We sell ready-to-fly indoor aircraft and very small robots online, under our own brand, and ship most of them by letter post.
We need a low-voltage digital micro servo to move their control surfaces and light linkages.

1. Volume is 300,000 a year, at a works cost of no more than US$4.00 each.
2. Mass is 1.7 g with the arm fitted, without the lead and plug.
3. It runs from one lithium cell, 4.2 V full and 3.0 V at the end of a flight, and draws no more than 1.3 W.
4. Stall torque is 7.4 mN m. It turns 60° in 0.06 s unloaded at 4.2 V.
5. Our receivers send pulses of 900 to 2,100 µs; that span must give at least 110° of travel.
6. It slides in sideways between two rails 14.2 mm apart and 3 mm thick, and is held by 1.6 mm screws 17.7 mm apart. Room is 24 mm across the rails, 17 mm below their top face and 12 mm above it. The body may be 7 mm wide; the arm may overhang.
7. The arm takes our 0.5 mm wire links at least 5 mm from the axis. Customers must be able to refit it.
8. The lead reaches at least 90 mm and fits our three-pole, 1.25 mm pitch receiver socket. A 5 N tug must not reach its connections inside.
9. Stripped drives are our main cause of returns. A surface jammed for 10 s at full command must do no damage, and neither must a 1 m drop in a padded envelope.
10. Our returns desk must be able to open and close it with a small cross-head screwdriver.
11. It must work in dry heated rooms and damp sports halls, 5 to 35 °C.

The maker should have a toolroom, precision plastics and metalworking, electronics assembly, and established suppliers of small motors, sensors, fasteners, castings, sintered parts and plating.

The designer's answer:

**What 7.4 mN m asks of a half-gram motor**

The mass target leaves about 0.5 g for the motor. I take a 4 × 10 mm coreless one: 63,000 rpm at 4.2 V, 13 Ω, 0.47 mN m/A and 80 mA running. I assume that half the torque survives the gears.

At a 190 mA limit the motor gives 0.47 × (0.19 − 0.08) = 0.052 mN m. Reaching 7.4 mN m then needs at least 286:1. The speed target, 167 rpm, allows at most 63,000 / 167 = 377:1. I settle on 310:1, which gives 8.0 mN m and 203 rpm.

The limit protects the teeth. With no limit, the stalled motor gives 0.11 mN m, and the output sees 0.11 × 310 × 0.5 = 17 mN m. I estimate 24 MPa at the last tooth roots at 8.0 mN m, and 38 MPa in the notch. At 17 mN m the notch would pass acetal's yield of 65 MPa.

**Fitting 310:1 between the rails**

Four meshes would save a gear. Even with the body at the full 7 mm, the walls and running gaps leave wheels of 5.7 mm. With the same modules that allows 45:9, 36:9, 36:9 and 26:8, or 260:1. At the same current that makes 6.7 mN m, in a wider and heavier case. So there are five meshes: four of 29:9 and a last one of 23:8. The largest wheel is 4.94 mm over its tips, and the body is 6.2 mm wide.

Five meshes in a row would need 13.9 mm between motor and output, and the case has 8.1 mm. The four compound gears therefore alternate on two pins, and the train climbs instead of spreading.

The motor stands upright. Lying down, it would need a crown gear at the finest mesh, where the wheel's end play would change the tooth depth. Upright, it reaches 3.8 mm below the rest of the case, so only a close sleeve goes down with it. Its axis sits 0.55 mm off the centre line, which leaves one corner free for a screw.

**Teeth that grow toward the output**

The module is 0.12 mm at the motor, 0.15 mm in the middle and 0.2 mm at the output. Face widths rise from 0.6 to 2.2 mm. The last mesh carries 8.0 / 2.3 = 3.5 N.

Brass would be stronger, but the pinion and compound gears weigh about 0.08 g in acetal and would gain nearly 0.4 g in brass. At 300,000 a year, moulded acetal also avoids cutting every tooth. Each wheel is gated in a small well, so the gate's pip stays below the running face.

**Holding centres of 2.28 to 3.1 mm**

Tooth backlash is only 0.02 mm, so the centres matter more than anything else in the case. The middle case carries the motor's pilot, both pin seats and the lower output bearing. One mould insert forms them all, and no centre distance there crosses a parting line. The upper case holds the top of the first pin and the journals of gear 4 and the output gear, and is located by two pegs, one in a slot.

All three case pieces are moulded in PA6, whose thin melt suits 0.45 mm walls. Its price is movement with moisture. The nylon pieces are therefore gauged and assembled after they have taken up their moisture, and the output journal gets 0.05 mm of play.

**Side load without ball bearings**

Ball bearings would cost money and grams. The compound gears run on 0.6 mm ground stainless pins with 0.03 mm of play. Gear 4 has its own 1.1 mm journal in the cover, close to the last mesh.

The output gear runs in the cover on a 3.3 mm journal. A 1.2 mm steel shaft pressed into it runs in a second bearing about 7 mm lower. A link pulls 8.0 / 5.55 = 1.4 N at the arm, and this spread keeps the output upright.

**Knowing the angle, and stopping past it**

That steel shaft belongs to a potentiometer under the output gear. A magnet and sensor chip would not wear, but would cost more and sit 8 mm from the motor's own magnet. The potentiometer's bush is looser than the bearing above it, so the track takes no side load. Its 220° covers the 180° between stops.

The stop is a lug on the output gear, in an arched pocket of the cover. The commanded 125° leaves 27.5° at each end.

**Board, wires and a tugged lead**

The board measures 8.65 × 4.9 × 0.6 mm and lies under the potentiometer, beside the motor. It carries the controller, the H-bridge and a shunt that reads motor current. Motor wires rise through a lobe in the sleeve. No wire crosses a moving joint.

The lead is 100 mm long. A tongue of the middle case squeezes its 0.7 mm wires into 0.55 mm at the exit, ahead of the solder.

**Two long screws, closed from both ends**

Welding the case would save screws but shut out the returns desk. Two 0.8 × 14.5 mm screws enter from opposite ends at opposite corners. Each passes through two mouldings and bites in the third, so two screws do the work of four short ones.

Assembly starts with the middle case:
1. Press in the pins, then the motor with its pinion, then the potentiometer.
2. Drop on gears 1 to 4, press on the output gear and fit the upper case.
3. Solder the board, motor wires and lead.
4. Fit the lower case and drive both screws.
5. Push on the nylon horn and fit its screw.

For inspection, the horn comes off first, then the screws and the cover. The output gear traps the others and is pressed on its shaft, so changing a gear is a bench job.

**Check against the brief**

- **Cost:** not costed. Parts, assembly and final test are still to be priced against US$4.00. Moulded gears, plain bearings, the potentiometer and two case screws serve it.
- **Mass:** missed, at about 1.9 g against 1.7 g. Bought parts other than the plug make 0.87 g; mouldings and board are estimated at 1.0 g. The case screws (0.12 g) and the potentiometer's steel shaft (0.09 g) are the first places to save. Titanium for both would save only 0.21 × (1 − 4.5 / 7.9) = 0.09 g, costs more, and as a shaft must first prove its wear in the nylon bearing. Question to the buyer: will 1.9 g do, or shall I pay for titanium and seek the other 0.1 g in the mouldings? For that I must work out which walls can be thinned and still fill, and still hold the gear centres. No lighter part is in the model that follows, and its release waits for the buyer's answer.
- **Supply:** the limit current needs 0.19 × 13 = 2.5 V, so full stall torque should hold at 3.0 V. To be tested.
- **Power:** open. The mean over each switching period stays below 1.3 W by calculation, but only with a soft start that isn't written yet. A limited stall puts 0.19² × 13 = 0.47 W into the motor if its winding smooths the current, and up to 4.2 × 0.19 = 0.8 W if the pulses keep their full height. At full duty, before the limit acts, the draw would touch 4.2² / 13 = 1.36 W from rest, and 4.2 × (4.2 + 3.1) / 13 = 2.4 W in a reversal at full speed, when the motor's own 3.1 V adds to the cell's. The firmware must therefore begin every start and reversal at a third of full duty, which makes 1.36 / 3 = 0.45 W and 2.4 / 3 = 0.8 W. It may raise the duty only while the measured mean stays below 190 mA, or 4.2 × 0.19 = 0.8 W. Single pulses still reach the higher figures. Question to the buyer: does the 1.3 W cover those too? If so, the board needs a smoothing capacitor at its input, which isn't in the model. The soft start takes some of the 0.011 s left for run-up. Draw and run-up are to be tested with the firmware, which is still to be written; the release waits for this soft start too.
- **Torque:** 8.0 mN m by calculation, resting on the assumed 50%. To be tested.
- **Speed:** 0.049 s for 60° at steady speed, without run-up. The motor's supplier must give the rotor's inertia, so that I can work out the run-up under the 190 mA limit. To be tested.
- **Travel:** the mechanism allows 180° and 125° is commanded. To be tested with the firmware, which is still to be written.
- **Fit:** met. The body is 14.0 mm between the rails, which are 14.2 mm apart, and 6.3 mm wide over the screw heads, of 7 mm allowed. It takes 21.3 of 24 mm across the rails with the arm turned lengthwise, 14.85 of 17 mm below their top face and 10.2 of 12 mm above. The ears have 1.8 mm holes, 17.7 mm apart, for the 1.6 mm screws.
- **Arm:** met, with 0.6 mm holes 5.55 mm from the axis and one screw. The 20-tooth spline sets it in 18° steps; the rest is trimmed at the transmitter.
- **Lead:** length and plug met, at 100 mm and three poles of 1.25 mm pitch. The 5 N tug is to be tested.
- **Jam:** 0.47 W for 10 s warms a 0.5 g motor by roughly 20 K on average, and 0.8 W, with unsmoothed pulses, by 20 × 0.8 / 0.47 = 34 K. The winding runs hotter, and the protection depends on the firmware. To be tested. The 38 MPa at the teeth is for a steady stall. A rotor stopped from full speed adds a blow that no current limit holds back, and the release waits for that sum.
- **Drop:** to be tested. There is no clutch, so a blow on the arm goes straight to the teeth. I must first work out what the envelope lets through; if the teeth can't bear it, the arm needs a guard in the packing or the drive a clutch.
- **Opening:** met, with cross recesses throughout, in two sizes; beside the sleeve, the driver's shaft may be up to 2.2 mm thick. The threads are formed in plastic and will not stand endless refitting.
- **Climate:** to be tested. The sleeve has an open window and there are no seals. How far drying and swelling nylon shifts the gear centres, against 0.02 mm of backlash, is still to be calculated.

The largest risk is the moulding. Seats must lie in a 0.02 mm zone and fitting diameters within 0.01 mm each way. That is micro moulding with wire-eroded inserts, and the first shots have to prove it.

design.py (build123d, millimetres) builds the pieces and their assembly, and ends with product, the parts list, where each made piece names the folder of its shop programs. Its other words: bodies: what moves as one, the first standing still; joins: how the copies of a body hold; joints: a tree, each at 0 in the pose drawn; stops: copies that meet at the end of a range; couples: gears, screws, belts and cables; cables: drawn only; order: each copy with the way it comes from, and how far; show: about six seconds of the product at work; stands: false if it is held, hung or bolted down; mounted: what a wall, door or bench holds; yearly: how many are made in a year; spec: the ratings, loads, sizes and flows of such a product; drives: what moves each axis; tools: tool points with their payload; tolerances: datums, sizes and fits that matter, by piece. Part 1 of 2:

FILE: design.py
"""1.7 g digital micro servo: coreless motor, five spur meshes, potentiometer feedback, cross horn."""
import math

from build123d import *


# Case. Its three mouldings share one origin, under the middle of the body and level with the sleeve's bottom.
LENGTH, WIDTH, CORNER_R = 14, 6.2, 0.35
WALL = 0.45
DRAFT = 0.5
SEAM_BREAK = 0.05
LEAD_IN = 0.1
Z_LOWER, Z_MIDDLE, Z_UPPER, Z_TOP = 4.4, 8.5, 14.85, 20.8  # underside of each moulding, and the top face
Z_EAVES, Z_EAVES_LOW = 20.6, 19.5  # top of the side walls; they fall toward the lead end
TOP_WIDTH, GROOVE = 5.4, 0.55
SHOULDER_RUN, SHOULDER_DROP = 0.7, 1.65  # slope at the motor end
PAD_RUN, PAD_DROP = 0.85, 0.7  # bevel at the lead end
SHOULDER_R, PAD_R = 6, 1.6  # both are crowned
EAR_SPAN, EAR_SIDE_SPAN, EAR_T, EAR_ROOT_R, EAR_EDGE_R = 20.6, 18.5, 0.85, 0.2, 0.1
EAR_HOLE_D, EAR_HOLE_PITCH = 1.8, 17.7
BOSS_AT, BOSS_D, BOSS_H, BOSS_EDGE_R = (2.6, -0.65), 1.85, 0.35, 0.15
BLEND_R, BOTTOM_R = 0.08, 0.25  # small rounds on the top; round of the lower case's bottom edge
WELL_AT, WELL_D, WELL_DEPTH, PIT_D, PIT_DEPTH = (1.1, 1.0), 1.5, 0.3, 0.9, 0.5
SLEEVE_D, SLEEVE_INSET, SLEEVE_FLOOR, SLEEVE_EDGE_R = 5.3, 2.55, 0.45, 0.12  # inset: its axis from the two faces that run on down it as flats
SLEEVE_BACK_R = 2.05  # the sleeve turns in more tightly toward its lobe
LOBE_REACH, LOBE_WIDTH, LOBE_R, LOBE_WALL = 3.4, 3.3, 0.3, 0.5
SLOT_WIDTH, SLOT_FLARE, SLOT_BACK, SLOT_BACK_LOW = 1.0, 30, 1.95, 1.75  # window in the sleeve, which clears the lower screw

# Corner posts: screws on one diagonal, pegs on the other
POST_X, POST_Y = 6.2, 2.25
POST_R, ROOM_R, FLOOR_R = 0.85, 0.25, 0.15
TOP_SCREW_AT, BOTTOM_SCREW_AT = (-POST_X, POST_Y), (POST_X, -POST_Y)
PEGS_AT = [(-POST_X, -POST_Y), (POST_X, POST_Y)]
PEG_D, PEG_H, PEG_PLAY, PEG_SLOT = 0.8, 0.8, 0.02, 0.1
SCREW_BOSS, SCREW_BOSS_R = 1.5, 0.5
SCREW_SEAT_D, SCREW_SEAT_DEPTH = 2.1, 0.3
SCREW_HEAD_D, SCREW_HEAD_H, SCREW_CROWN_R, SCREW_UNDER_R, SCREW_RECESS = 1.8, 0.65, 0.35, 0.15, (1.15, 0.5)
SCREW_D, SCREW_L, SCREW_THREAD_L, SCREW_PITCH = 0.8, 14.5, 3, 0.25
SCREW_HOLE_D, SCREW_PILOT_D, SCREW_GRIP, TIP_ROOM = 0.9, 0.64, 2, 0.55

# Motor
MOTOR_AT, MOTOR_D = (LENGTH / 2 - SLEEVE_INSET, WIDTH / 2 - SLEEVE_INSET), 4
MOTOR_L, MOTOR_CAP_D, MOTOR_CAP_H, MOTOR_TAIL_D, MOTOR_TAIL_H = 10, 3.7, 0.45, 2, 0.4
MOTOR_NOSE_D, MOTOR_NOSE_H, MOTOR_EDGE_R = 1.8, 0.4, 0.25  # the nose is the motor's pilot in the deck
MOTOR_SHAFT_D, MOTOR_SHAFT_L, MOTOR_FLAT, MOTOR_BUSH_PLAY = 0.7, 1.4, 0.55, 0.01
CAP_LUG_W, CAP_LUG_H, CAP_LUG_BEARING = 0.5, 0.35, -62
PRESS, NOSE_PRESS, MOTOR_PLAY, SEAT_WALL = 0.09, 0.01, 0.04, 0.5  # fits are on the diameter
CRUSH_RIBS, CRUSH_R = 8, 0.3  # ribs in the seats of motor and potentiometer, which take up the press

# Gear train, 310:1. Each mesh: module, pinion teeth, wheel teeth
MESHES = [(0.12, 9, 29), (0.15, 9, 29), (0.15, 9, 29), (0.15, 9, 29), (0.2, 8, 23)]
# Long teeth: the contact ratio is 1.36 to 1.39 at the drawn centres, and 1.19 to 1.23 once the load has taken up the play.
# With seats and bores at their limits (first mesh 0.05 apart, middle ones 0.06, last 0.09) it is still over 1.
PRESSURE_ANGLE, SHIFT = 25, 0.35  # pinions are shifted outward, wheels inward
PINION_ADDENDUM, WHEEL_ADDENDUM, ROOT_CLEARANCE = 0.9, 1.2, 0.2  # in modules
BACKLASH = 0.02  # lets the centres close by all that the seats may stray, before the gears need float on their pins
SEAT_POSITION, FIT_TOLERANCE = 0.02, 0.01  # micro moulding: position zone of each seat, and each way on every fitting size
CENTRES = [module * (pinion + wheel) / 2 for module, pinion, wheel in MESHES]
RATIO = math.prod(wheel / pinion for _, pinion, wheel in MESHES)
OUTPUT_AT = (-3.65, 0)
PIN_2_AT = (OUTPUT_AT[0] + CENTRES[4], 0)
MOTOR_TO_PIN_2 = math.dist(MOTOR_AT, PIN_2_AT)
PIN_1_BEARING = math.asin(MOTOR_AT[1] / MOTOR_TO_PIN_2) - math.acos((MOTOR_TO_PIN_2 ** 2 + CENTRES[1] ** 2 - CENTRES[0] ** 2) / (2 * MOTOR_TO_PIN_2 * CENTRES[1]))
PIN_1_AT = (PIN_2_AT[0] + CENTRES[1] * math.cos(PIN_1_BEARING), CENTRES[1] * math.sin(PIN_1_BEARING))
AXES_AT = [MOTOR_AT, PIN_1_AT, PIN_2_AT, PIN_1_AT, PIN_2_AT, OUTPUT_AT]
# Compound gears 1 to 4: underside, face width of the wheel, whole height
GEARS = [(12.75, 0.6, 1.65), (13.6, 0.6, 1.7), (14.45, 0.65, 2.25), (15.35, 1.25, 3.7)]
COLLAR_D, COLLAR_H = 3, 0.1  # stiffens the pinions' feet, and keeps the wheels apart
END_PLAY, HEAD_ROOM, TIP_GAP, GEAR_MOUTH_D, GEAR_MOUTH_DEPTH = 0.05, 0.1, 0.2, 0.85, 0.3
GATE_R = [1, 1.2, 1.3, 1.3, 1.6]  # pin gate under gears 1 to 4 and the output gear, between the thrust seat and the rim
GATE_WELL_D, GATE_WELL_DEPTH, GATE_PIP_D, GATE_PIP_H = 0.6, 0.2, 0.3, 0.1
Z_PINION, PINION_HUB_D, PINION_HUB_FLAT, PINION_HUB_H, PINION_FACE, PINION_PRESS = 11.5, 1.6, 1.45, 1.1, 0.9, 0.015
Z_PINS, PIN_D, PIN_L, PIN_BOSS_D = (11.5, 10), 0.6, 8, 1.6  # the second pin ends inside gear 4, and has the deeper seat
PIN_PRESS, PIN_PLAY, PIN_COVER_PLAY = 0.02, 0.03, 0.01  # in the deck, in the gears and in the cover
TRUNNION_D, TRUNNION_L = 1.1, 0.85  # journal on top of gear 4
Z_DECK, DECK_T, RIB_T = 11, 0.6, 0.45
Z_CEILING, Z_VAULT, VAULT_FROM, VAULT_TO, VAULT_WIDTH = 19.15, 20.2, 0.35, 5.3, 4.9

# Output gear. Its journal runs in the cover, and the steel shaft pressed into it runs in the pedestal, 7 mm lower.
Z_OUTPUT, OUTPUT_FACE = 16.85, 2.2
Z_BEARING, BEARING_L = 12.3, 1  # the pedestal's closed lower bearing
PEDESTAL_D, PEDESTAL_BORE, PEDESTAL_GAP = 2.75, 1.7, 100  # its upper part is the thrust seat; the gap, in degrees, clears gears 2 and 4
Z_PEDESTAL = Z_OUTPUT - END_PLAY
JOURNAL_D, BORE_CHAMFER = 3.3, 0.2
JOURNAL_PLAY, PEDESTAL_PLAY = 0.05, 0.03  # the journal swells round shaft and screw, and its nylon bore closes in dry air
SPLINE_D, Z_SPLINE_TOP = 3.2, 22.8
SPLINE_ROOT_D, SPLINE_TEETH = 2.9, 20
TIP_D, TIP_H = 1.75, 0.6
LUG_R, LUG_H, LUG_ANGLE, LUG_GAP = 2.3, 0.6, 30, 0.1
Z_POCKET = Z_CEILING + LUG_H + END_PLAY  # roof of the pocket in which the lug swings
TRAVEL, COMMANDED, POSE = 180, 125, 45

# Cross horn and its screw
Z_HORN, HORN_H, HUB_D = 21.3, 2.95, 4.5
ARM_SPAN, ARM_WIDTH, ARM_T, ARM_END_R, ARM_ROOT_R, ARM_EDGE_R = 14.7, 2.7, 0.9, 1.2, 1.1, 0.12
LINK_HOLE_D, LINK_HOLE_R = 0.6, 5.55
SPLINE_PRESS, TIP_PLAY = 0.04, 0.1  # the horn pushes on by hand, and stays while it is centred
HORN_FLANGE_D, HORN_FLANGE_T, HORN_FLANGE_R = 3.15, 0.25, 0.1
HORN_HEAD_D, HORN_HEAD_TOP_D, HORN_HEAD_H, HORN_CROWN_R, HORN_RECESS, HORN_SCREW_TURN = 2.75, 2.5, 0.8, 0.2, (2, 0.7), 70
HORN_SCREW_D, HORN_SCREW_L, HORN_SCREW_PITCH, HORN_PILOT_D, HORN_HOLE_D = 1.2, 4, 0.35, 0.96, 1.3

# Potentiometer
POT_D, POT_H, POT_BUSH_D, POT_BUSH_H = 4.8, 2, 1.9, 0.8
POT_BUSH_PLAY = 0.08  # more than in the pedestal, so that no side load reaches the track
POT_KEY_W, POT_KEY_R, POT_KEY_PLAY, POT_KEY_BEARING = 0.8, 2.8, 0.02, -35
POT_SHAFT_D, POT_FLAT, POT_FLAT_L, Z_POT_SHAFT_TOP = 1.2, 1, 2.5, 19.2
POT_SHAFT_PRESS = 0.02  # on the round and across the flat, so that the feedback has no play
LEG_D, LEG_PITCH, LEG_Y, LEG_OUT, LEG_HOLE_D = 0.3, 1, 1.75, 0.4, 0.45
LEGS_AT = [(OUTPUT_AT[0] + k * LEG_PITCH, LEG_Y) for k in (-1, 0, 1)]

DECK_HOLES = [(MOTOR_AT, MOTOR_NOSE_D - NOSE_PRESS), (OUTPUT_AT, POT_BUSH_D + LEAD_IN)]

# Board
Z_BOARD, BOARD_T, BOARD_FROM, BOARD_TO, BOARD_WIDTH, BOARD_GAP = 6, 0.6, -6.35, 2.3, 4.9, 0.1
LEDGES_X, LEDGE_W, LEDGE_REACH, STANDOFF_W = (-4.2, 0.6), 0.5, 0.45, 0.8
LEAD_PAD_X, LEAD_PAD_PITCH = -5.3, 0.75
MOTOR_WIRE_D, MOTOR_WIRE_X, MOTOR_WIRE_PITCH = 0.35, 1.6, 1
MOTOR_HOLES_AT = [(MOTOR_WIRE_X, MOTOR_AT[1] + side * MOTOR_WIRE_PITCH / 2) for side in (-1, 1)]

# Lead, and its plug to the PicoBlade 51021-0300 pattern
WIRE_D, LEAD_L = 0.7, 100
Z_LEAD = Z_BOARD - WIRE_D / 2
NOTCH_W, NOTCH_DRAFT, TONGUE_PLAY, LEAD_SQUEEZE = 2.2, 3, 0.04, 0.15
LEAD_FALL = [(-9.9, 4.5, 0.45), (-14.2, 3.45, 0.06), (-18, 3.4, 0.04), (-26.7, 2.8, 0.12)]
COIL_X, COIL_R, COIL_TURNS, COIL_Z = -33, 6.5, 1.5, (2.2, 0.45)
PLUG_L, PLUG_W, PLUG_H, PLUG_PITCH = 4, 4.3, 2.4, 1.25
PLUG_FLANGE, PLUG_KEYS, PLUG_WIRE_WAY, PLUG_PIN_WAY = (0.7, 5.5, 3), (3.6, 5, 0.6), 0.9, 0.5
PLUG_AT = (COIL_X + LEAD_L - 2 * math.pi * COIL_R * COIL_TURNS + LENGTH / 2 + COIL_X, -2 * COIL_R)

UP = (Align.CENTER, Align.CENTER, Align.MIN)
DOWN = (Align.CENTER, Align.CENTER, Align.MAX)


def level(z):
    return Plane.XY.offset(z)


def polar(radius, degrees):
    return radius * math.cos(math.radians(degrees)), radius * math.sin(math.radians(degrees))


def bearing(start, end):
    return math.degrees(math.atan2(end[1] - start[1], end[0] - start[0]))


def lean(height):
    """What the draft takes off a wall over this height."""
    return height * math.tan(math.radians(DRAFT))


def drafted(plan, z_from, z_to, angle=DRAFT, blend=0):
    """The plan, extruded from one level to another, narrowing on the way, with its far edges rounded by blend."""
    with BuildPart() as block:
        extrude(level(z_from) * plan.sketch, z_to - z_from, dir=(0, 0, 1))
        walls = [face for face in block.faces() if abs(face.normal_at().Z) < 0.5]
        draft(walls, Plane((0, 0, z_from), z_dir=(0, 0, z_to - z_from)), angle)
        if blend:
            fillet(block.edges().group_by(Axis.Z)[-1 if z_to > z_from else 0], blend)
    return block.part


def rim(builder, diameter, z):
    """The circular edges of this diameter on this level."""
    return [e for e in builder.edges().filter_by(GeomType.CIRCLE) if math.isclose(2 * e.radius, diameter) and math.isclose(e.arc_center.Z, z)]


def wheel_tip_r(mesh):
    module, _, count = MESHES[mesh]
    return module * (count / 2 + WHEEL_ADDENDUM - SHIFT)


def teeth(module, count, shift, addendum, dedendum):
    """Outline of an involute spur gear with fully rounded roots and a tooth on +X."""
    alpha = math.radians(PRESSURE_ANGLE)
    pitch_r = module * count / 2
    base_r, tip_r, root_r = pitch_r * math.cos(alpha), pitch_r + module * (addendum + shift), pitch_r - module * (dedendum - shift)
    thickness = module * (math.pi / 2 + 2 * shift * math.tan(alpha)) - BACKLASH / 2

    def half_angle(r):
        roll = math.acos(min(1, base_r / r))
        return math.degrees(thickness / (2 * pitch_r) + math.tan(alpha) - alpha - math.tan(roll) + roll)

    half_gap = math.radians(180 / count - half_angle(base_r))
    foot_r = root_r * math.cos(half_gap) / (1 - math.sin(half_gap))
    start_r = max(foot_r, base_r)
    flank = [start_r + (tip_r - start_r) * part for part in (0, 0.15, 0.35, 0.65, 1)]
    with BuildSketch() as outline:
        with BuildLine():
            for k in range(count):
                at, following = 360 * k / count, 360 * (k + 1) / count
                for side in (-1, 1):
                    for stretch in (flank[:3], flank[2:]):
                        ThreePointArc(*[polar(r, at + side * half_angle(r)) for r in stretch])
                    if foot_r < base_r:
                        Line(polar(foot_r, at + side * half_angle(foot_r)), polar(base_r, at + side * half_angle(base_r)))
                Line(polar(tip_r, at - half_angle(tip_r)), polar(tip_r, at + half_angle(tip_r)))
                ThreePointArc(polar(foot_r, at + half_angle(foot_r)), polar(root_r, (at + following) / 2), polar(foot_r, following - half_angle(foot_r)))
        make_face()
    return outline.sketch


def pinion_teeth(mesh):
    module, count, _ = MESHES[mesh]
    return teeth(module, count, SHIFT, PINION_ADDENDUM, WHEEL_ADDENDUM + ROOT_CLEARANCE)


def wheel_teeth(mesh):
    module, _, count = MESHES[mesh]
    return teeth(module, count, -SHIFT, WHEEL_ADDENDUM, PINION_ADDENDUM + ROOT_CLEARANCE)


def spline(press=0):
    """Serration of the output shaft, or of its socket, with a tooth on +X."""
    step, tip_r, root_r = 360 / SPLINE_TEETH, (SPLINE_D - press) / 2, (SPLINE_ROOT_D - press) / 2
    with BuildSketch() as outline:
        with BuildLine():
            for k in range(SPLINE_TEETH):
                tip, root = [polar(tip_r, (k + part) * step) for part in (-0.15, 0, 0.15)], [polar(root_r, (k + part) * step) for part in (0.4, 0.5, 0.6)]
                ThreePointArc(*tip)
                Line(tip[-1], root[0])
                ThreePointArc(*root)
                Line(root[-1], polar(tip_r, (k + 0.85) * step))
        make_face()
    return outline.sketch


def sector(radius, angle):
    """A sector about +X."""
    with BuildSketch() as outline:
        with BuildLine():
            ThreePointArc(polar(radius, -angle / 2), (radius, 0), polar(radius, angle / 2))
            Polyline(polar(radius, angle / 2), (0, 0), polar(radius, -angle / 2))
        make_face()
    return outline.sketch


def gear_room(wheels):
    """Plan of the gear room: the inner walls, hollowed beside the given wheels, round the four posts."""
    with BuildSketch() as room:
        Rectangle(LENGTH - 2 * WALL, WIDTH - 2 * WALL)
        with GridLocations(2 * POST_X, 2 * POST_Y, 2, 2):
            Circle(POST_R, mode=Mode.SUBTRACT)
        fillet(room.vertices(), ROOM_R)
        for mesh in wheels:
            with Locations(AXES_AT[mesh + 1]):
                Circle(wheel_tip_r(mesh) + TIP_GAP)
    return room


def lead_notch(z_from, play=0):
    """Outline, across the case, of the notch for the lead from this level up to the seam."""
    with BuildSketch() as outline:
        half = [(NOTCH_W - play) / 2 + (z - Z_LEAD + WIRE_D / 2) * math.tan(math.radians(NOTCH_DRAFT)) for z in (z_from, Z_MIDDLE)]
        Polygon((-half[0], z_from), (half[0], z_from), (half[1], Z_MIDDLE), (-half[1], Z_MIDDLE), align=None)
    return outline.sketch


def make_upper_case():
    def end_x(z):
        return LENGTH / 2 - lean(z - Z_UPPER)

    z_shoulder, z_bevel = Z_TOP - SHOULDER_DROP, Z_TOP - PAD_DROP
    shoulder = [(end_x(z_shoulder), z_shoulder), (end_x(z_shoulder) - SHOULDER_RUN, Z_TOP)]
    bevel = [(PAD_RUN - end_x(z_bevel), Z_TOP), (-end_x(z_bevel), z_bevel)]
    z_tip = Z_LOWER + SCREW_SEAT_DEPTH + SCREW_L
    z_post = GEARS[2][0] + GEARS[2][2] + HEAD_ROOM
    with BuildPart() as case:  # nylon, which fills these thin walls where ABS does not
        # hood, with rounded side edges
        with BuildSketch(mode=Mode.PRIVATE) as plan:
            Rectangle(LENGTH, WIDTH)
        add(drafted(plan, Z_UPPER, Z_TOP))
        with BuildSketch(Plane.XZ):
            with BuildLine():
                RadiusArc(*shoulder, -SHOULDER_R)
                Polyline(shoulder[1], (0, Z_EAVES), (-end_x(Z_EAVES_LOW), Z_EAVES_LOW), (-LENGTH / 2, Z_UPPER), (LENGTH / 2, Z_UPPER), shoulder[0])
            make_face()
            with Locations((0, Z_EAVES)):
                Rectangle(LENGTH, SHOULDER_DROP, align=(Align.CENTER, Align.MIN), mode=Mode.SUBTRACT)
        extrude(amount=WIDTH, both=True, mode=Mode.INTERSECT)
        fillet([e for e in case.edges() if abs(e.center().Y) > WIDTH / 3 and e.center().Z > Z_UPPER + EAR_T], CORNER_R)
        # output pad and top plate, with the groove between them
        with BuildSketch(Plane.XZ):
            with BuildLine():
                RadiusArc(*bevel, -PAD_R)
                Polyline(bevel[1], (-end_x(z_shoulder), z_shoulder), shoulder[0])
                RadiusArc(*shoulder, -SHOULDER_R)
                Line(shoulder[1], bevel[0])
            make_face()
            with Locations((0, Z_TOP)):
                Rectangle(GROOVE, 2 * SHOULDER_DROP, mode=Mode.SUBTRACT)
        extrude(amount=TOP_WIDTH / 2, both=True)
        with BuildSketch(level(z_shoulder)):
            with Locations(TOP_SCREW_AT):
                RectangleRounded(SCREW_BOSS, SCREW_BOSS, SCREW_BOSS_R)
        extrude(amount=Z_TOP - z_shoulder)
        with Locations((*BOSS_AT, Z_TOP)):
            Cylinder(BOSS_D / 2, BOSS_H, align=UP)
        fillet(case.edges().group_by(Axis.Z)[-1], BOSS_EDGE_R)
        fillet(rim(case, BOSS_D, Z_TOP), BLEND_R)
        # ears
        side_y = WIDTH / 2
        with BuildSketch(mode=Mode.PRIVATE) as plan:
            with BuildLine():
                for way in (-1, 1):
                    ThreePointArc((way * EAR_SIDE_SPAN / 2, -side_y), (way * EAR_SPAN / 2, 0), (way * EAR_SIDE_SPAN / 2, side_y))
                    Line((-EAR_SIDE_SPAN / 2, way * side_y), (EAR_SIDE_SPAN / 2, way * side_y))
            make_face()
        z_ear = Z_UPPER + EAR_T
        with BuildPart() as ears:
            add(drafted(plan, Z_UPPER, z_ear))
            fillet(ears.edges().group_by(Axis.Z)[-1], EAR_EDGE_R)
        with BuildSketch(Plane.XZ):
            for way in (-1, 1):
                with Locations((way * end_x(z_ear), z_ear)):
                    Rectangle(2 * EAR_ROOT_R, 2 * EAR_ROOT_R)
                with Locations((way * (end_x(z_ear) + EAR_ROOT_R), z_ear + EAR_ROOT_R)):
                    Circle(EAR_ROOT_R, mode=Mode.SUBTRACT)
        extrude(amount=TOP_WIDTH / 2, both=True)
        with Locations(level(Z_UPPER)):
            with GridLocations(EAR_HOLE_PITCH, 0, 2, 1):
                Cylinder(EAR_HOLE_D / 2, EAR_T, align=UP, mode=Mode.SUBTRACT)
        # gear room and the vault over the first pin, less the ribs that tie that pin's post to three walls
        with BuildSketch(mode=Mode.PRIVATE) as vault:
            with Locations(((VAULT_FROM + VAULT_TO) / 2, 0)):
                RectangleRounded(VAULT_TO - VAULT_FROM, VAULT_WIDTH, POST_R)
        with BuildSketch(mode=Mode.PRIVATE) as ribs:
            with Locations(PIN_1_AT):
                Rectangle(LENGTH / 2, RIB_T, align=(Align.MIN, Align.CENTER))
                Rectangle(RIB_T, WIDTH)
        with BuildPart(mode=Mode.SUBTRACT):
            add(drafted(gear_room((2, 4)), Z_UPPER, Z_CEILING))
            add(drafted(vault, Z_CEILING, Z_VAULT, blend=FLOOR_R))
            add(drafted(ribs, Z_VAULT, z_post + TIP_GAP), mode=Mode.SUBTRACT)
        # pad behind the well; it runs into wall, rib and post, and so leaves no fin on the mould's core
        with Locations((VAULT_FROM, WELL_AT[1], Z_VAULT)):
            Box(PIN_1_AT[0] - VAULT_FROM, WELL_D + 2 * LEAD_IN, PIT_DEPTH - LEAD_IN, align=(Align.MIN, Align.CENTER, Align.MAX))
        with Locations((*PIN_1_AT, z_post)):
            Cone(PIN_BOSS_D / 2 - lean(Z_VAULT - z_post), PIN_BOSS_D / 2, Z_VAULT - z_post, align=UP)
        # seat of the first pin, and bearing of gear 4
        with Locations(Plane((*PIN_1_AT, z_post), z_dir=(0, 0, -1))):
            CounterSinkHole((PIN_D + PIN_COVER_PLAY) / 2, PIN_D / 2 + 2 * LEAD_IN, Z_PINS[0] + PIN_L + TIP_GAP - z_post, 60)
        with Locations(Plane((*PIN_2_AT, Z_CEILING), z_dir=(0, 0, -1))):
            CounterSinkHole((TRUNNION_D + PIN_PLAY) / 2, TRUNNION_D / 2 + LEAD_IN, TRUNNION_L, 90)
        # output bearing; the ends of the pocket under it, on the side away from gear 4, are the stops
        with Locations((*OUTPUT_AT, Z_TOP)):
            CounterSinkHole((JOURNAL_D + JOURNAL_PLAY) / 2, (JOURNAL_D + JOURNAL_PLAY) / 2 + BORE_CHAMFER, Z_TOP - Z_CEILING, 90)
        extrude(Pos(*OUTPUT_AT, Z_CEILING) * Rot(Z=180) * sector(LUG_R + LUG_GAP, TRAVEL + LUG_ANGLE), Z_POCKET - Z_CEILING, mode=Mode.SUBTRACT)
        with Locations((*OUTPUT_AT, Z_CEILING)):
            Cone((JOURNAL_D + JOURNAL_PLAY) / 2 + LEAD_IN, (JOURNAL_D + JOURNAL_PLAY) / 2, 3 * LEAD_IN, align=UP, mode=Mode.SUBTRACT)
        # stepped well in the top plate
        with Locations((*WELL_AT, Z_TOP)):
            CounterBoreHole(PIT_D / 2, WELL_D / 2, WELL_DEPTH, PIT_DEPTH)
        fillet(rim(case, WELL_D, Z_TOP), BLEND_R)
        # screw holes
        with Locations((*TOP_SCREW_AT, Z_TOP)):
            Hole(SCREW_HOLE_D / 2)
        with Locations((*BOTTOM_SCREW_AT, Z_UPPER)):
            Cylinder(SCREW_HOLE_D / 2, z_tip - SCREW_GRIP - Z_UPPER, align=UP, mode=Mode.SUBTRACT)
            Cylinder(SCREW_PILOT_D / 2, z_tip + TIP_ROOM - Z_UPPER, align=UP, mode=Mode.SUBTRACT)
        # a round hole for the peg beside the output, and a slot for the other, so that they need not agree in length
        with BuildSketch(level(Z_UPPER)):
            with Locations(PEGS_AT[0]):
                Circle((PEG_D + PEG_PLAY) / 2)
            with Locations(PEGS_AT[1]):
                SlotCenterToCenter(PEG_SLOT, PEG_D + PEG_PLAY, rotation=bearing(*PEGS_AT))
        extrude(amount=PEG_H + 2 * LEAD_IN, mode=Mode.SUBTRACT)
    return case.part


def ribbed_seat(diameter):
    """Cutter for a seat under the deck, whose crush ribs grip a can of this diameter"""
    with BuildPart() as seat:
        with BuildSketch():
            Circle((diameter + MOTOR_PLAY) / 2)
            with PolarLocations((diameter - PRESS) / 2 + CRUSH_R, CRUSH_RIBS, 180 / CRUSH_RIBS):
                Circle(CRUSH_R, mode=Mode.SUBTRACT)
        extrude(amount=Z_DECK - Z_MIDDLE)
    return seat.part


def make_middle_case():
    z_floor = Z_DECK + DECK_T
    with BuildPart() as case:  # nylon, which fills these thin walls where ABS does not
        with BuildSketch(mode=Mode.PRIVATE) as plan:
            RectangleRounded(LENGTH, WIDTH, CORNER_R + lean(Z_UPPER - Z_MIDDLE))
        add(drafted(plan, Z_MIDDLE, Z_UPPER))
        chamfer(case.edges().group_by(Axis.Z)[-1], SEAM_BREAK)
        # gear room over the deck
        add(drafted(gear_room((2,)), Z_UPPER, z_floor, blend=FLOOR_R), mode=Mode.SUBTRACT)
        # a boss for each pin, ribbed to the side walls and to its neighbour toward the output
        for at, (z_gear, _, _), reach in zip((PIN_1_AT, PIN_2_AT), GEARS, CENTRES[3:]):
            rib_h = z_gear - TIP_GAP - HEAD_ROOM - z_floor
            with Locations((*at, z_floor)):
                Cylinder(PIN_BOSS_D / 2, z_gear - END_PLAY - z_floor, align=UP)
                Box(reach, RIB_T, rib_h, align=(Align.MAX, Align.CENTER, Align.MIN))
            with Locations((at[0], 0, z_floor)):
                Box(RIB_T, WIDTH - WALL, rib_h, align=UP)
        # pedestal, ribbed to three walls: a closed bearing at its foot, and above that a thrust seat that is open toward the wheels
        z_ring = Z_BEARING + BEARING_L
        with Locations((*OUTPUT_AT, z_floor)):
            Cone(PEDESTAL_D / 2 + lean(Z_PEDESTAL - z_floor), PEDESTAL_D / 2, Z_PEDESTAL - z_floor, align=UP)
        with BuildSketch(mode=Mode.PRIVATE) as plan:
            with Locations(OUTPUT_AT):
                Rectangle(RIB_T, WIDTH - WALL)
                Rectangle(OUTPUT_AT[0] + (LENGTH - WALL) / 2, RIB_T, align=(Align.MAX, Align.CENTER))
        add(drafted(plan, z_floor, Z_UPPER - HEAD_ROOM))
        with BuildSketch(mode=Mode.PRIVATE) as plan:
            with Locations(OUTPUT_AT):
                Circle(PEDESTAL_BORE / 2)
                add(sector(CENTRES[4] - PIN_BOSS_D / 2 - HEAD_ROOM, PEDESTAL_GAP))
        add(drafted(plan, Z_PEDESTAL, z_ring), mode=Mode.SUBTRACT)
        with Locations((*OUTPUT_AT, z_ring)):
            Hole((POT_SHAFT_D + PEDESTAL_PLAY) / 2, z_ring - Z_DECK)
        with Locations((*OUTPUT_AT, Z_BEARING)):
            Cone(DECK_HOLES[1][1] / 2, (POT_SHAFT_D + PEDESTAL_PLAY) / 2, Z_BEARING - Z_DECK - POT_BUSH_H - HEAD_ROOM, align=DOWN, mode=Mode.SUBTRACT)
        # under the deck: the seats of motor and potentiometer, and the room between them
        with BuildSketch(mode=Mode.PRIVATE) as bay:
            with Locations((OUTPUT_AT[0], 0)):
                Rectangle(MOTOR_AT[0] - 2 * WALL - OUTPUT_AT[0], WIDTH - 2 * WALL, align=(Align.MIN, Align.CENTER))
                Circle(POT_D / 2 + SEAT_WALL, mode=Mode.SUBTRACT)
            with Locations(MOTOR_AT):
                Circle(MOTOR_D / 2 + SEAT_WALL, mode=Mode.SUBTRACT)
            with Locations(PIN_2_AT):
                Circle(PIN_BOSS_D / 2, mode=Mode.SUBTRACT)
            fillet(bay.vertices(), 2 * ROOM_R)
        add(drafted(bay, Z_MIDDLE, Z_DECK, blend=FLOOR_R), mode=Mode.SUBTRACT)
        for (at, hole_d), seat_d, z_hole in zip(DECK_HOLES, (MOTOR_D, POT_D), (z_floor, Z_DECK + POT_BUSH_H + HEAD_ROOM)):
            with Locations((*at, Z_MIDDLE)):
                add(ribbed_seat(seat_d), mode=Mode.SUBTRACT)
                Cone(seat_d / 2 + LEAD_IN, seat_d / 2 - LEAD_IN, 4 * LEAD_IN, align=UP, mode=Mode.SUBTRACT)
                Cylinder(hole_d / 2, z_hole - Z_MIDDLE, align=UP, mode=Mode.SUBTRACT)
            with Locations((*at, Z_DECK)):
                Cone(hole_d / 2 + LEAD_IN, hole_d / 2, LEAD_IN, align=UP, mode=Mode.SUBTRACT)
        with Locations(Location((*OUTPUT_AT, Z_MIDDLE), POT_KEY_BEARING)):
            Box(POT_KEY_R + WALL, POT_KEY_W + POT_KEY_PLAY, Z_DECK - Z_MIDDLE, align=(Align.MIN, Align.CENTER, Align.MIN), mode=Mode.SUBTRACT)
        # pin seats and screw holes
        for at, (z_gear, _, _), z_pin in zip((PIN_1_AT, PIN_2_AT), GEARS, Z_PINS):
            with Locations((*at, z_gear - END_PLAY)):
                CounterSinkHole((PIN_D - PIN_PRESS) / 2, PIN_D / 2 + LEAD_IN, z_gear - END_PLAY - z_pin, 90)
        with Locations((*TOP_SCREW_AT, Z_UPPER), (*BOTTOM_SCREW_AT, Z_UPPER)):
            Hole(SCREW_HOLE_D / 2)
        # pegs that locate the covers
        with Locations(*[(*at, Z_UPPER) for at in PEGS_AT]):
            Cylinder(PEG_D / 2, PEG_H, align=UP)
        chamfer(case.edges(Select.LAST).group_by(Axis.Z)[-1], 1.5 * LEAD_IN)
        with Locations((*PEGS_AT[0], Z_MIDDLE)):
            Cylinder(PEG_D / 2, PEG_H, align=DOWN)
        chamfer(case.edges().group_by(Axis.Z)[0], 1.5 * LEAD_IN)
        # tongue that closes the notch of the lower case and grips the lead
        extrude(Plane.YZ.offset(TONGUE_PLAY - LENGTH / 2) * lead_notch(Z_LEAD + WIRE_D / 2 - LEAD_SQUEEZE, TONGUE_PLAY), WALL - TONGUE_PLAY)
        # the board lies against a step of the tongue and two stand-offs while it is soldered
        with BuildSketch(level(Z_MIDDLE)):
            with Locations((WALL - LENGTH / 2, 0)):
                Rectangle(WALL, NOTCH_W - WALL / 2, align=(Align.MIN, Align.CENTER))
            with Locations(OUTPUT_AT):
                Circle(POT_D / 2 + LEAD_IN + END_PLAY, mode=Mode.SUBTRACT)
            with Locations((LEDGES_X[1], 0)):
                with GridLocations(0, WIDTH - 2 * (WALL + END_PLAY) - LEDGE_REACH, 1, 2):
                    Rectangle(STANDOFF_W, LEDGE_REACH)
        extrude(amount=Z_BOARD + BOARD_T - Z_MIDDLE)
        with Locations((LEDGES_X[1], 0, Z_MIDDLE)):
            with GridLocations(0, WIDTH - 2 * (WALL + END_PLAY) - LEDGE_REACH / 2, 1, 2):
                Box(STANDOFF_W, 1.5 * LEDGE_REACH, Z_DECK - Z_MIDDLE, align=UP)
    return case.part


def sleeve_slot():
    """Cutter for the sleeve's window: flared outward, its back leaning so that the mould's halves shut on a slope."""
    reach = SLEEVE_D / 2
    with BuildPart() as cutter:
        for z, back in ((0, SLOT_BACK_LOW), (Z_LOWER + SCREW_SEAT_DEPTH, SLOT_BACK)):
            flare = math.tan(math.radians(SLOT_FLARE))
            half = SLOT_WIDTH / 2 + lean(2 * (Z_LOWER + SCREW_SEAT_DEPTH - z))
            inner, outer = half + flare * (back - SLOT_BACK), half + flare * (reach - SLOT_BACK)
            with BuildSketch(Plane((*MOTOR_AT, z), x_dir=polar(1, bearing(MOTOR_AT, BOTTOM_SCREW_AT)), z_dir=(0, 0, 1))):
                Polygon((back, -inner), (reach, -outer), (reach, outer), (back, inner), align=None)
        loft(ruled=True)
    return cutter.part


def make_lower_case():
    z_floor = Z_LOWER + WALL
    with BuildPart() as case:  # nylon, which fills these thin walls where ABS does not
        with BuildSketch(mode=Mode.PRIVATE) as outline:
            RectangleRounded(LENGTH, WIDTH, CORNER_R + lean(Z_MIDDLE - Z_LOWER))
        add(drafted(outline, Z_MIDDLE, Z_LOWER, blend=BOTTOM_R))
        chamfer(case.edges().group_by(Axis.Z)[-1], SEAM_BREAK)
        # motor sleeve, with the lobe for the motor's wires; the end face and the far side run on down it as flats
        z_root = Z_LOWER + BOTTOM_R
        with BuildSketch(mode=Mode.PRIVATE) as plan:
            with Locations(MOTOR_AT):
                add(sector(SLEEVE_D / 2, 180))
                SlotOverall(SLEEVE_D, 2 * SLEEVE_BACK_R, rotation=90)
                RectangleRounded(LOBE_REACH, LOBE_WIDTH, LOBE_R, align=(Align.MAX, Align.CENTER))
            fillet(plan.vertices().group_by(Axis.X)[2], SLEEVE_EDGE_R)
        with BuildPart():
            add(drafted(plan, z_root, 0, blend=SLEEVE_EDGE_R))
            add(drafted(outline, Z_MIDDLE, 0), mode=Mode.INTERSECT)
        # board room, and the bore for the motor
        with BuildSketch(mode=Mode.PRIVATE) as room:
            with Locations((WALL - LENGTH / 2, 0)):
                Rectangle(LENGTH / 2 + MOTOR_AT[0] - 3 * WALL, WIDTH - 2 * WALL, align=(Align.MIN, Align.CENTER))
                Rectangle(LENGTH / 2 + MOTOR_AT[0] - WALL, WIDTH / 2 - WALL, align=(Align.MIN, Align.MAX))
            with Locations(TOP_SCREW_AT, PEGS_AT[0]):
                Circle(POST_R, mode=Mode.SUBTRACT)
            fillet(room.vertices(), ROOM_R)
        add(drafted(room, Z_MIDDLE, z_floor, blend=FLOOR_R), mode=Mode.SUBTRACT)
        bore_r = (MOTOR_D + MOTOR_PLAY) / 2
        with Locations((*MOTOR_AT, SLEEVE_FLOOR)):
            Cone(bore_r, bore_r + lean(Z_MIDDLE - SLEEVE_FLOOR), Z_MIDDLE - SLEEVE_FLOOR, align=UP, mode=Mode.SUBTRACT)
        with BuildSketch(mode=Mode.PRIVATE) as plan:
            with Locations(MOTOR_AT):
                RectangleRounded(LOBE_REACH - LOBE_WALL, LOBE_WIDTH - 2 * LOBE_WALL, ROOM_R, align=(Align.MAX, Align.CENTER))
        add(drafted(plan, z_floor, SLEEVE_FLOOR, blend=FLOOR_R), mode=Mode.SUBTRACT)
        # ledges that back the board; they stand just clear of it, so that the case screws do not load its joints
        with Locations(*[(x, side * (WIDTH / 2 - WALL - LEDGE_REACH / 4), z_floor) for x in LEDGES_X for side in (-1, 1)]):
            Box(LEDGE_W, 1.5 * LEDGE_REACH, Z_BOARD - BOARD_GAP - z_floor, align=UP)
        # notch for the lead
        extrude(Plane.YZ.offset(-LENGTH / 2) * lead_notch(Z_LEAD - WIRE_D / 2), 2 * WALL, both=True, mode=Mode.SUBTRACT)
        # seat of the lower screw, and the window beside it
        with Locations((*BOTTOM_SCREW_AT, Z_LOWER + SCREW_SEAT_DEPTH)):
            Cylinder(SCREW_SEAT_D / 2, SCREW_SEAT_DEPTH, align=DOWN, mode=Mode.SUBTRACT)
            Hole(SCREW_HOLE_D / 2)
        add(sleeve_slot(), mode=Mode.SUBTRACT)
        # pilot of the upper screw, and the peg hole
        with Locations((*TOP_SCREW_AT, Z_MIDDLE)):
            CounterSinkHole(SCREW_PILOT_D / 2, SCREW_HOLE_D / 2, Z_MIDDLE - (Z_TOP - SCREW_L) + TIP_ROOM, 90)
        with Locations((*PEGS_AT[0], Z_MIDDLE)):
            Hole((PEG_D + PEG_PLAY) / 2, PEG_H + 2 * LEAD_IN)
    return case.part


def d_shaft(diameter, across_flat):
    """Section of a shaft at its flat, or of its socket."""
    with BuildSketch() as section:
        Circle(diameter / 2)
        with Locations((across_flat - diameter / 2, 0)):
            Rectangle(diameter, 2 * diameter, align=(Align.MIN, Align.CENTER), mode=Mode.SUBTRACT)
    return section.sketch


def make_motor_pinion():
    """The flat of the motor's shaft drives it. The hub alone takes the press, which ends on the socket's floor; the teeth above are solid."""
    with BuildPart() as pinion:  # its hub runs under gear 1's wheel, so it cannot walk off the shaft
        extrude(d_shaft(PINION_HUB_D, PINION_HUB_FLAT), PINION_HUB_H)  # the gate lies on the hub's flat, clear of the deck
        extrude(level(PINION_HUB_H) * pinion_teeth(0), PINION_FACE)
        extrude(d_shaft(MOTOR_SHAFT_D - PINION_PRESS, MOTOR_FLAT - PINION_PRESS), Z_DECK + MOTOR_SHAFT_L - Z_PINION, mode=Mode.SUBTRACT)
        Cone(MOTOR_SHAFT_D / 2 + LEAD_IN, MOTOR_FLAT - MOTOR_SHAFT_D / 2 - END_PLAY, GEAR_MOUTH_DEPTH, align=UP, mode=Mode.SUBTRACT)
    return pinion.part


def gate_well(radius):
    """Cutter for the well that keeps the gate's pip under a wheel's face"""
    with BuildPart() as well:
        with Locations((radius, 0, 0)):
            Cone(GATE_WELL_D / 2, GATE_WELL_D / 2 - END_PLAY, GATE_WELL_DEPTH, align=UP)
        with Locations((radius, 0, GATE_WELL_DEPTH)):
            Cylinder(GATE_PIP_D / 2, GATE_PIP_H, align=DOWN, mode=Mode.SUBTRACT)
    return well.part


def compound_gear(number):
    """A wheel with the next mesh's pinion on it, bored to spin on a pin"""
    z, face, height = GEARS[number - 1]
    with BuildPart() as gear:
        extrude(wheel_teeth(number - 1), face)
        extrude(level(face) * pinion_teeth(number), height - face)
        Cylinder(COLLAR_D / 2, face + COLLAR_H, align=UP)
        Cylinder((PIN_D + PIN_PLAY) / 2, min(height, Z_PINS[1] + PIN_L + TIP_GAP - z), align=UP, mode=Mode.SUBTRACT)
        Cone(GEAR_MOUTH_D / 2, (PIN_D + PIN_PLAY) / 2, GEAR_MOUTH_DEPTH, align=UP, mode=Mode.SUBTRACT)
        add(gate_well(GATE_R[number - 1]), mode=Mode.SUBTRACT)
    return gear.part


def make_gear_1():
    return compound_gear(1)


def make_gear_2():
    return compound_gear(2)


def make_gear_3():
    return compound_gear(3)


def make_gear_4():
    """Its long pinion is closed at the top by a journal, which takes the last mesh's load straight into the cover"""
    with BuildPart() as gear:
        add(compound_gear(4))
        with Locations((0, 0, GEARS[3][2])):
            Cylinder(TRUNNION_D / 2, TRUNNION_L, align=UP)
        chamfer(gear.edges().group_by(Axis.Z)[-1], 1.5 * LEAD_IN)
    return gear.part


def make_output_gear():
    journal_top, spline_top = Z_TOP - LEAD_IN - Z_OUTPUT, Z_SPLINE_TOP - Z_OUTPUT
    with BuildPart() as gear:
        extrude(wheel_teeth(4), OUTPUT_FACE)
        Cylinder(JOURNAL_D / 2, journal_top, align=UP)
        chamfer(gear.edges().group_by(Axis.Z)[-1], LEAD_IN / 2.5)
        extrude(Rot(Z=180) * sector(LUG_R, LUG_ANGLE), OUTPUT_FACE + LUG_H)  # stop lug, among the teeth that never mesh
        extrude(level(journal_top) * spline(), spline_top - journal_top)
        Cylinder(TIP_D / 2, spline_top + TIP_H, align=UP)
        with Locations((0, 0, spline_top + TIP_H)):
            CounterSinkHole(HORN_PILOT_D / 2, HORN_SCREW_D / 2, Z_SPLINE_TOP + TIP_H - (Z_HORN + HORN_H - HORN_SCREW_L) + TIP_ROOM, 90)
        # socket for the potentiometer's shaft, which stays clear of its floor
        extrude(d_shaft(POT_SHAFT_D - POT_SHAFT_PRESS, POT_FLAT - POT_SHAFT_PRESS), Z_POT_SHAFT_TOP + HEAD_ROOM - Z_OUTPUT, mode=Mode.SUBTRACT)
        Cone(POT_SHAFT_D / 2 + LEAD_IN, POT_FLAT - POT_SHAFT_D / 2 - END_PLAY, GEAR_MOUTH_DEPTH, align=UP, mode=Mode.SUBTRACT)
        add(gate_well(-GATE_R[-1]), mode=Mode.SUBTRACT)
    return gear.part


def make_cross_horn():
    socket_depth = Z_SPLINE_TOP - Z_HORN
    with BuildPart() as horn:
        with BuildSketch(mode=Mode.PRIVATE) as cross:
            RectangleRounded(ARM_SPAN, ARM_WIDTH, ARM_END_R)
            RectangleRounded(ARM_WIDTH, ARM_SPAN, ARM_END_R)
            fillet([v for v in cross.vertices() if math.hypot(v.X, v.Y) < HUB_D / 2], ARM_ROOT_R)
        add(drafted(cross, HORN_H - ARM_T, HORN_H, 2 * DRAFT))
        fillet(horn.edges().group_by(Axis.Z)[-1], ARM_EDGE_R)
        Cone(HUB_D / 2 - lean(HORN_H - ARM_T), HUB_D / 2, HORN_H - ARM_T, align=UP)
        # splined socket with a lead-in, and room for the shaft's tip
        extrude(spline(SPLINE_PRESS), socket_depth, mode=Mode.SUBTRACT)
        Cone(SPLINE_D / 2 + LEAD_IN, SPLINE_ROOT_D / 2 - END_PLAY, 3 * LEAD_IN, align=UP, mode=Mode.SUBTRACT)
        Cylinder((TIP_D + TIP_PLAY) / 2, socket_depth + TIP_H + LEAD_IN, align=UP, mode=Mode.SUBTRACT)
        with Locations((0, 0, HORN_H)):
            Hole(HORN_HOLE_D / 2)
            with PolarLocations(LINK_HOLE_R, 4):
                Hole(LINK_HOLE_D / 2)
    return horn.part


def make_control_board():
    with BuildPart() as board:
        with BuildSketch():
            with Locations(((BOARD_FROM + BOARD_TO) / 2, 0)):
                Rectangle(BOARD_TO - BOARD_FROM, BOARD_WIDTH)
            with Locations(TOP_SCREW_AT, PEGS_AT[0]):
                Circle(POST_R + BOARD_GAP, mode=Mode.SUBTRACT)
            with Locations(*LEGS_AT, *MOTOR_HOLES_AT):
                Circle(LEG_HOLE_D / 2, mode=Mode.SUBTRACT)
        extrude(amount=BOARD_T)
    return board.part


def cross_recess(span, depth):
    """Cutter for a cross recess whose mouth lies on z = 0."""
    with BuildPart() as recess:
        with BuildSketch() as cross:
            Rectangle(span, span / 4)
            Rectangle(span / 4, span)
            Rectangle(span / 2.2, span / 2.2, rotation=45)
        extrude(amount=-depth)
        Cone(span / 6, span / 2, depth, align=DOWN, mode=Mode.INTERSECT)
    return recess.part


def make_case_screw():
    with BuildPart() as screw:
        Cylinder(SCREW_HEAD_D / 2, SCREW_HEAD_H, align=UP)
        fillet(screw.edges().group_by(Axis.Z)[-1], SCREW_CROWN_R)
        fillet(screw.edges().group_by(Axis.Z)[0], SCREW_UNDER_R)
        Cylinder(SCREW_D / 2, SCREW_L, align=DOWN)
        chamfer(screw.edges().group_by(Axis.Z)[0], LEAD_IN)
        add(Pos(Z=SCREW_HEAD_H) * cross_recess(*SCREW_RECESS), mode=Mode.SUBTRACT)
    return screw.part


def make_horn_screw():
    with BuildPart() as screw:
        Cylinder(HORN_FLANGE_D / 2, HORN_FLANGE_T, align=UP)
        fillet(screw.edges().filter_by(GeomType.CIRCLE), HORN_FLANGE_R)
        with Locations((0, 0, HORN_FLANGE_T)):
            Cone(HORN_HEAD_D / 2, HORN_HEAD_TOP_D / 2, HORN_HEAD_H - HORN_FLANGE_T, align=UP)
        fillet(screw.edges().group_by(Axis.Z)[-1], HORN_CROWN_R)
        Cylinder(HORN_SCREW_D / 2, HORN_SCREW_L, align=DOWN)
        chamfer(screw.edges().group_by(Axis.Z)[0], 2 * LEAD_IN)
        add(Pos(Z=HORN_HEAD_H) * cross_recess(*HORN_RECESS), mode=Mode.SUBTRACT)
    return screw.part


def make_gear_pin():
    with BuildPart() as pin:
        Cylinder(PIN_D / 2, PIN_L, align=UP)
        chamfer(pin.edges().filter_by(GeomType.CIRCLE), LEAD_IN / 2)
    return pin.part


def make_motor_can():
    """The front face lies on z = 0; three notches in the rim take the lugs of the end cap."""
    can_l = MOTOR_L - MOTOR_CAP_H
    with BuildPart() as can:
        Cylinder(MOTOR_D / 2, can_l, align=DOWN)
        fillet(can.edges().group_by(Axis.Z)[-1], MOTOR_EDGE_R)
        Cylinder(MOTOR_NOSE_D / 2, MOTOR_NOSE_H, align=UP)
        with Locations((0, 0, MOTOR_NOSE_H)):
            Hole((MOTOR_SHAFT_D + MOTOR_BUSH_PLAY) / 2, can_l)
        with Locations((0, 0, -can_l)):
            with PolarLocations(MOTOR_CAP_D / 2, 3, CAP_LUG_BEARING):
                Box(2 * CAP_LUG_W, CAP_LUG_W, CAP_LUG_H, align=UP, mode=Mode.SUBTRACT)
    return can.part


def make_motor_end_cap():
    with BuildPart() as cap:
        Cylinder(MOTOR_CAP_D / 2, MOTOR_CAP_H, align=UP)
        with PolarLocations(MOTOR_CAP_D / 2 - CAP_LUG_W / 2, 3, CAP_LUG_BEARING):
            Box(CAP_LUG_W, CAP_LUG_W, MOTOR_CAP_H + CAP_LUG_H, align=UP)
        Cylinder(MOTOR_TAIL_D / 2, MOTOR_TAIL_H, align=DOWN)  # brush holder, where the wires leave
    return cap.part


def make_motor_shaft():
    with BuildPart() as shaft:
        with Locations((0, 0, MOTOR_NOSE_H)):
            Cylinder(MOTOR_SHAFT_D / 2, MOTOR_L - MOTOR_CAP_H - END_PLAY, align=DOWN)
        extrude(level(MOTOR_NOSE_H) * d_shaft(MOTOR_SHAFT_D, MOTOR_FLAT), MOTOR_SHAFT_L - MOTOR_NOSE_H)
        chamfer(shaft.edges().group_by(Axis.Z)[-1], LEAD_IN / 2)
    return shaft.part


def make_potentiometer_body():
    with BuildPart() as body:
        Cylinder(POT_D / 2, POT_H, align=DOWN)
        chamfer(body.edges().group_by(Axis.Z)[-1], 1.5 * LEAD_IN)
        Box(POT_KEY_R, POT_KEY_W, POT_H, rotation=(0, 0, POT_KEY_BEARING), align=(Align.MIN, Align.CENTER, Align.MAX))
        Cylinder(POT_BUSH_D / 2, POT_BUSH_H, align=UP)
        Hole((POT_SHAFT_D + POT_BUSH_PLAY) / 2)
    return body.part


def make_potentiometer_shaft():
    top = Z_POT_SHAFT_TOP - Z_DECK
    with BuildPart() as shaft:
        with Locations((0, 0, -POT_H)):  # it shows at the body's underside, where the ram backs it
            Cylinder(POT_SHAFT_D / 2, top - POT_FLAT_L + POT_H, align=UP)
        extrude(level(top - POT_FLAT_L) * d_shaft(POT_SHAFT_D, POT_FLAT), POT_FLAT_L)
        chamfer(shaft.edges().group_by(Axis.Z)[-1], LEAD_IN / 2)
    return shaft.part


def make_potentiometer_leg():
    with BuildPart() as leg:
        Cylinder(LEG_D / 2, Z_DECK - POT_H - Z_BOARD + LEG_OUT, align=DOWN)
    return leg.part

def make_plug():
    """The wires enter at x = 0; two side ribs key it, and a flange gives the fingers a grip."""
    with BuildPart() as plug:
        Box(PLUG_L, PLUG_W, PLUG_H, align=(Align.MIN, Align.CENTER, Align.MIN))
        chamfer(plug.edges().group_by(Axis.X)[-1], 2 * LEAD_IN)
        Box(*PLUG_FLANGE, align=(Align.MIN, Align.CENTER, Align.MIN))
        with Locations((0, 0, PLUG_H / 4)):
            Box(*PLUG_KEYS, align=(Align.MIN, Align.CENTER, Align.CENTER))
        for x, size in ((0, PLUG_WIRE_WAY), (PLUG_L, PLUG_PIN_WAY)):
            with Locations(*[(x, k * PLUG_PITCH, PLUG_H / 2) for k in (-1, 0, 1)]):
                Box(PLUG_L / 2, size, size, mode=Mode.SUBTRACT)
    return plug.part


def gear_turns():
    """How far motor, gears 1 to 4 and output are turned, so that each tooth stands in a gap of the next wheel."""
    turns = [POSE]
    for k in reversed(range(len(MESHES))):
        _, pinion, wheel = MESHES[k]
        line = bearing(AXES_AT[k], AXES_AT[k + 1])
        turns.insert(0, line + (180 - wheel * (turns[0] - line - 180)) % 360 / pinion)
    return turns


def lead_wire(k, colour):
    y, (plug_x, plug_y), (z_in, z_out) = k * WIRE_D, PLUG_AT, COIL_Z
    way = [((LEAD_PAD_X, k * LEAD_PAD_PITCH, Z_LEAD), (-1, 0, 0)), ((-LENGTH / 2, y, Z_LEAD), (-1, 0, 0))]
    way += [((x, y, z), (-1, 0, -slope)) for x, z, slope in LEAD_FALL]
    steps, slope = round(8 * COIL_TURNS), (z_out - z_in) / (2 * math.pi * COIL_R * COIL_TURNS)
    for step in range(steps + 1):
        angle = 90 + 45 * step
        along, across = polar(COIL_R + y, angle)
        way.append(((COIL_X + along, across - COIL_R, z_in + (z_out - z_in) * step / steps), (*polar(1, angle + 90), slope)))
    way += [((plug_x - 1.5 * PLUG_L, plug_y - y, PLUG_H / 2), (1, 0, 0)),
            *[((plug_x + x, plug_y - k * PLUG_PITCH, PLUG_H / 2), (1, 0, 0)) for x in (0, PLUG_L / 4)]]
    return {"d": WIRE_D, "finish": colour + " plastic", "through": [["case", list(at), list(to)] for at, to in way]}


def motor_wire(hole, colour):
    """From the brush holder, up the sleeve's lobe, into its hole in the board."""
    x, y = hole
    z = Z_DECK - MOTOR_L - MOTOR_TAIL_H / 2
    start, rise_x, bend_r = MOTOR_AT[0] - MOTOR_TAIL_D / 2 + LEAD_IN, x + MOTOR_WIRE_D / 2, 3.4 * MOTOR_WIRE_D
    way = [((start, y, z), (-1, 0, 0)), ((rise_x + bend_r, y, z), (-1, 0, 0)), ((rise_x, y, z + bend_r), (0, 0, 1)),
           ((rise_x, y, Z_LOWER + WALL), (0, 0, 1)), ((x, y, Z_BOARD + BOARD_T / 2), (0, 0, 1))]
    return {"d": MOTOR_WIRE_D, "finish": colour + " plastic", "through": [["case", list(at), list(to)] for at, to in way]}


def fit(z, diameter, at=(0, 0)):
    """Tolerance of a fitting diameter."""
    return {"at": [*at, z], "d": diameter, "size": [-FIT_TOLERANCE, FIT_TOLERANCE]}


def seat(at, z, diameter):
    """Tolerance of a fitting diameter that also sets a centre distance."""
    return {**fit(z, diameter, at), "position": SEAT_POSITION}


TURNS = gear_turns()

if __name__ == "__main__":
    case_screw, gear_pin, leg = make_case_screw(), make_gear_pin(), make_potentiometer_leg()
    assembly = Compound(children=[
        Location() * make_middle_case(),  # Middle case-1
        Location() * make_upper_case(),  # Upper case-1
        Location() * make_lower_case(),  # Lower case-1
        Location((*TOP_SCREW_AT, Z_TOP)) * case_screw,  # Case screw-1
        Location((*BOTTOM_SCREW_AT, Z_LOWER + SCREW_SEAT_DEPTH), (180, 0, 0)) * case_screw,  # Case screw-2
        *[Location((*at, z)) * gear_pin for at, z in zip((PIN_1_AT, PIN_2_AT), Z_PINS)],  # Gear pin
        Location((*MOTOR_AT, Z_DECK)) * make_motor_can(),  # Motor can-1
        Location((*MOTOR_AT, Z_DECK - MOTOR_L)) * make_motor_end_cap(),  # Motor end cap-1
        Location((*MOTOR_AT, Z_DECK), (0, 0, TURNS[0])) * make_motor_shaft(),  # Motor shaft-1
        Location((*MOTOR_AT, Z_PINION), (0, 0, TURNS[0])) * make_motor_pinion(),  # Motor pinion-1
        Location((*PIN_1_AT, GEARS[0][0]), (0, 0, TURNS[1])) * make_gear_1(),  # Gear 1-1
        Location((*PIN_2_AT, GEARS[1][0]), (0, 0, TURNS[2])) * make_gear_2(),  # Gear 2-1
        Location((*PIN_1_AT, GEARS[2][0]), (0, 0, TURNS[3])) * make_gear_3(),  # Gear 3-1
        Location((*PIN_2_AT, GEARS[3][0]), (0, 0, TURNS[4])) * make_gear_4(),  # Gear 4-1
        Location((*OUTPUT_AT, Z_OUTPUT), (0, 0, POSE)) * make_output_gear(),  # Output gear-1
        Location((*OUTPUT_AT, Z_HORN), (0, 0, POSE)) * make_cross_horn(),  # Cross horn-1
        Location((*OUTPUT_AT, Z_HORN + HORN_H), (0, 0, HORN_SCREW_TURN)) * make_horn_screw(),  # Horn screw-1
        Location((*OUTPUT_AT, Z_DECK)) * make_potentiometer_body(),  # Potentiometer body-1
        Location((*OUTPUT_AT, Z_DECK), (0, 0, POSE)) * make_potentiometer_shaft(),  # Potentiometer shaft-1
        *[Location((*at, Z_DECK - POT_H)) * leg for at in LEGS_AT],  # Potentiometer leg
        Location((0, 0, Z_BOARD)) * make_control_board(),  # Control board-1
        Location((*PLUG_AT, 0)) * make_plug(),  # Plug-1
    ])

MOTOR = "coreless motor 4 x 10, D shaft 0.7 x 1.4, 4.2 V, 63000 rpm, 13 ohm, 0.47 mN m/A, stall 0.11 mN m"
MOTOR_RPM, TORQUE_CONSTANT, RUNNING_A, LIMIT_A, EFFICIENCY = 63000, 0.00047, 0.08, 0.19, 0.5
POTENTIOMETER = "rotary potentiometer 4.8 mm, 5k linear, 220 deg, ground D shaft 1.2"
TRAIN = [("motor", "Motor pinion-1"), ("gear 1", "Gear 1-1"), ("gear 2", "Gear 2-1"), ("gear 3", "Gear 3-1"), ("gear 4", "Gear 4-1"), ("output", "Output gear-1")]
TRAIN_Z = [Z_PINION, *[z for z, _, _ in GEARS]]
RANGE = [-TRAVEL / 2 - POSE, TRAVEL / 2 - POSE]
LINK_AT = [OUTPUT_AT[0] + polar(LINK_HOLE_R, POSE)[0], polar(LINK_HOLE_R, POSE)[1], Z_HORN + HORN_H - ARM_T / 2]
LISTED_NM = 0.0074
STALL_NM = TORQUE_CONSTANT * (LIMIT_A - RUNNING_A) * RATIO * EFFICIENCY
CASE_DATUMS = [[(LENGTH - WALL) / 2, 0, Z_UPPER], [PEGS_AT[0][0], PEGS_AT[0][1] + PEG_D / 2, Z_UPPER + PEG_H / 2]]  # the seam, and the peg beside the output
ABOVE, BELOW = [0, 0, 1], [0, 0, -1]

product = {
    "name": "1.7 g digital micro servo",
    "yearly": 300000,
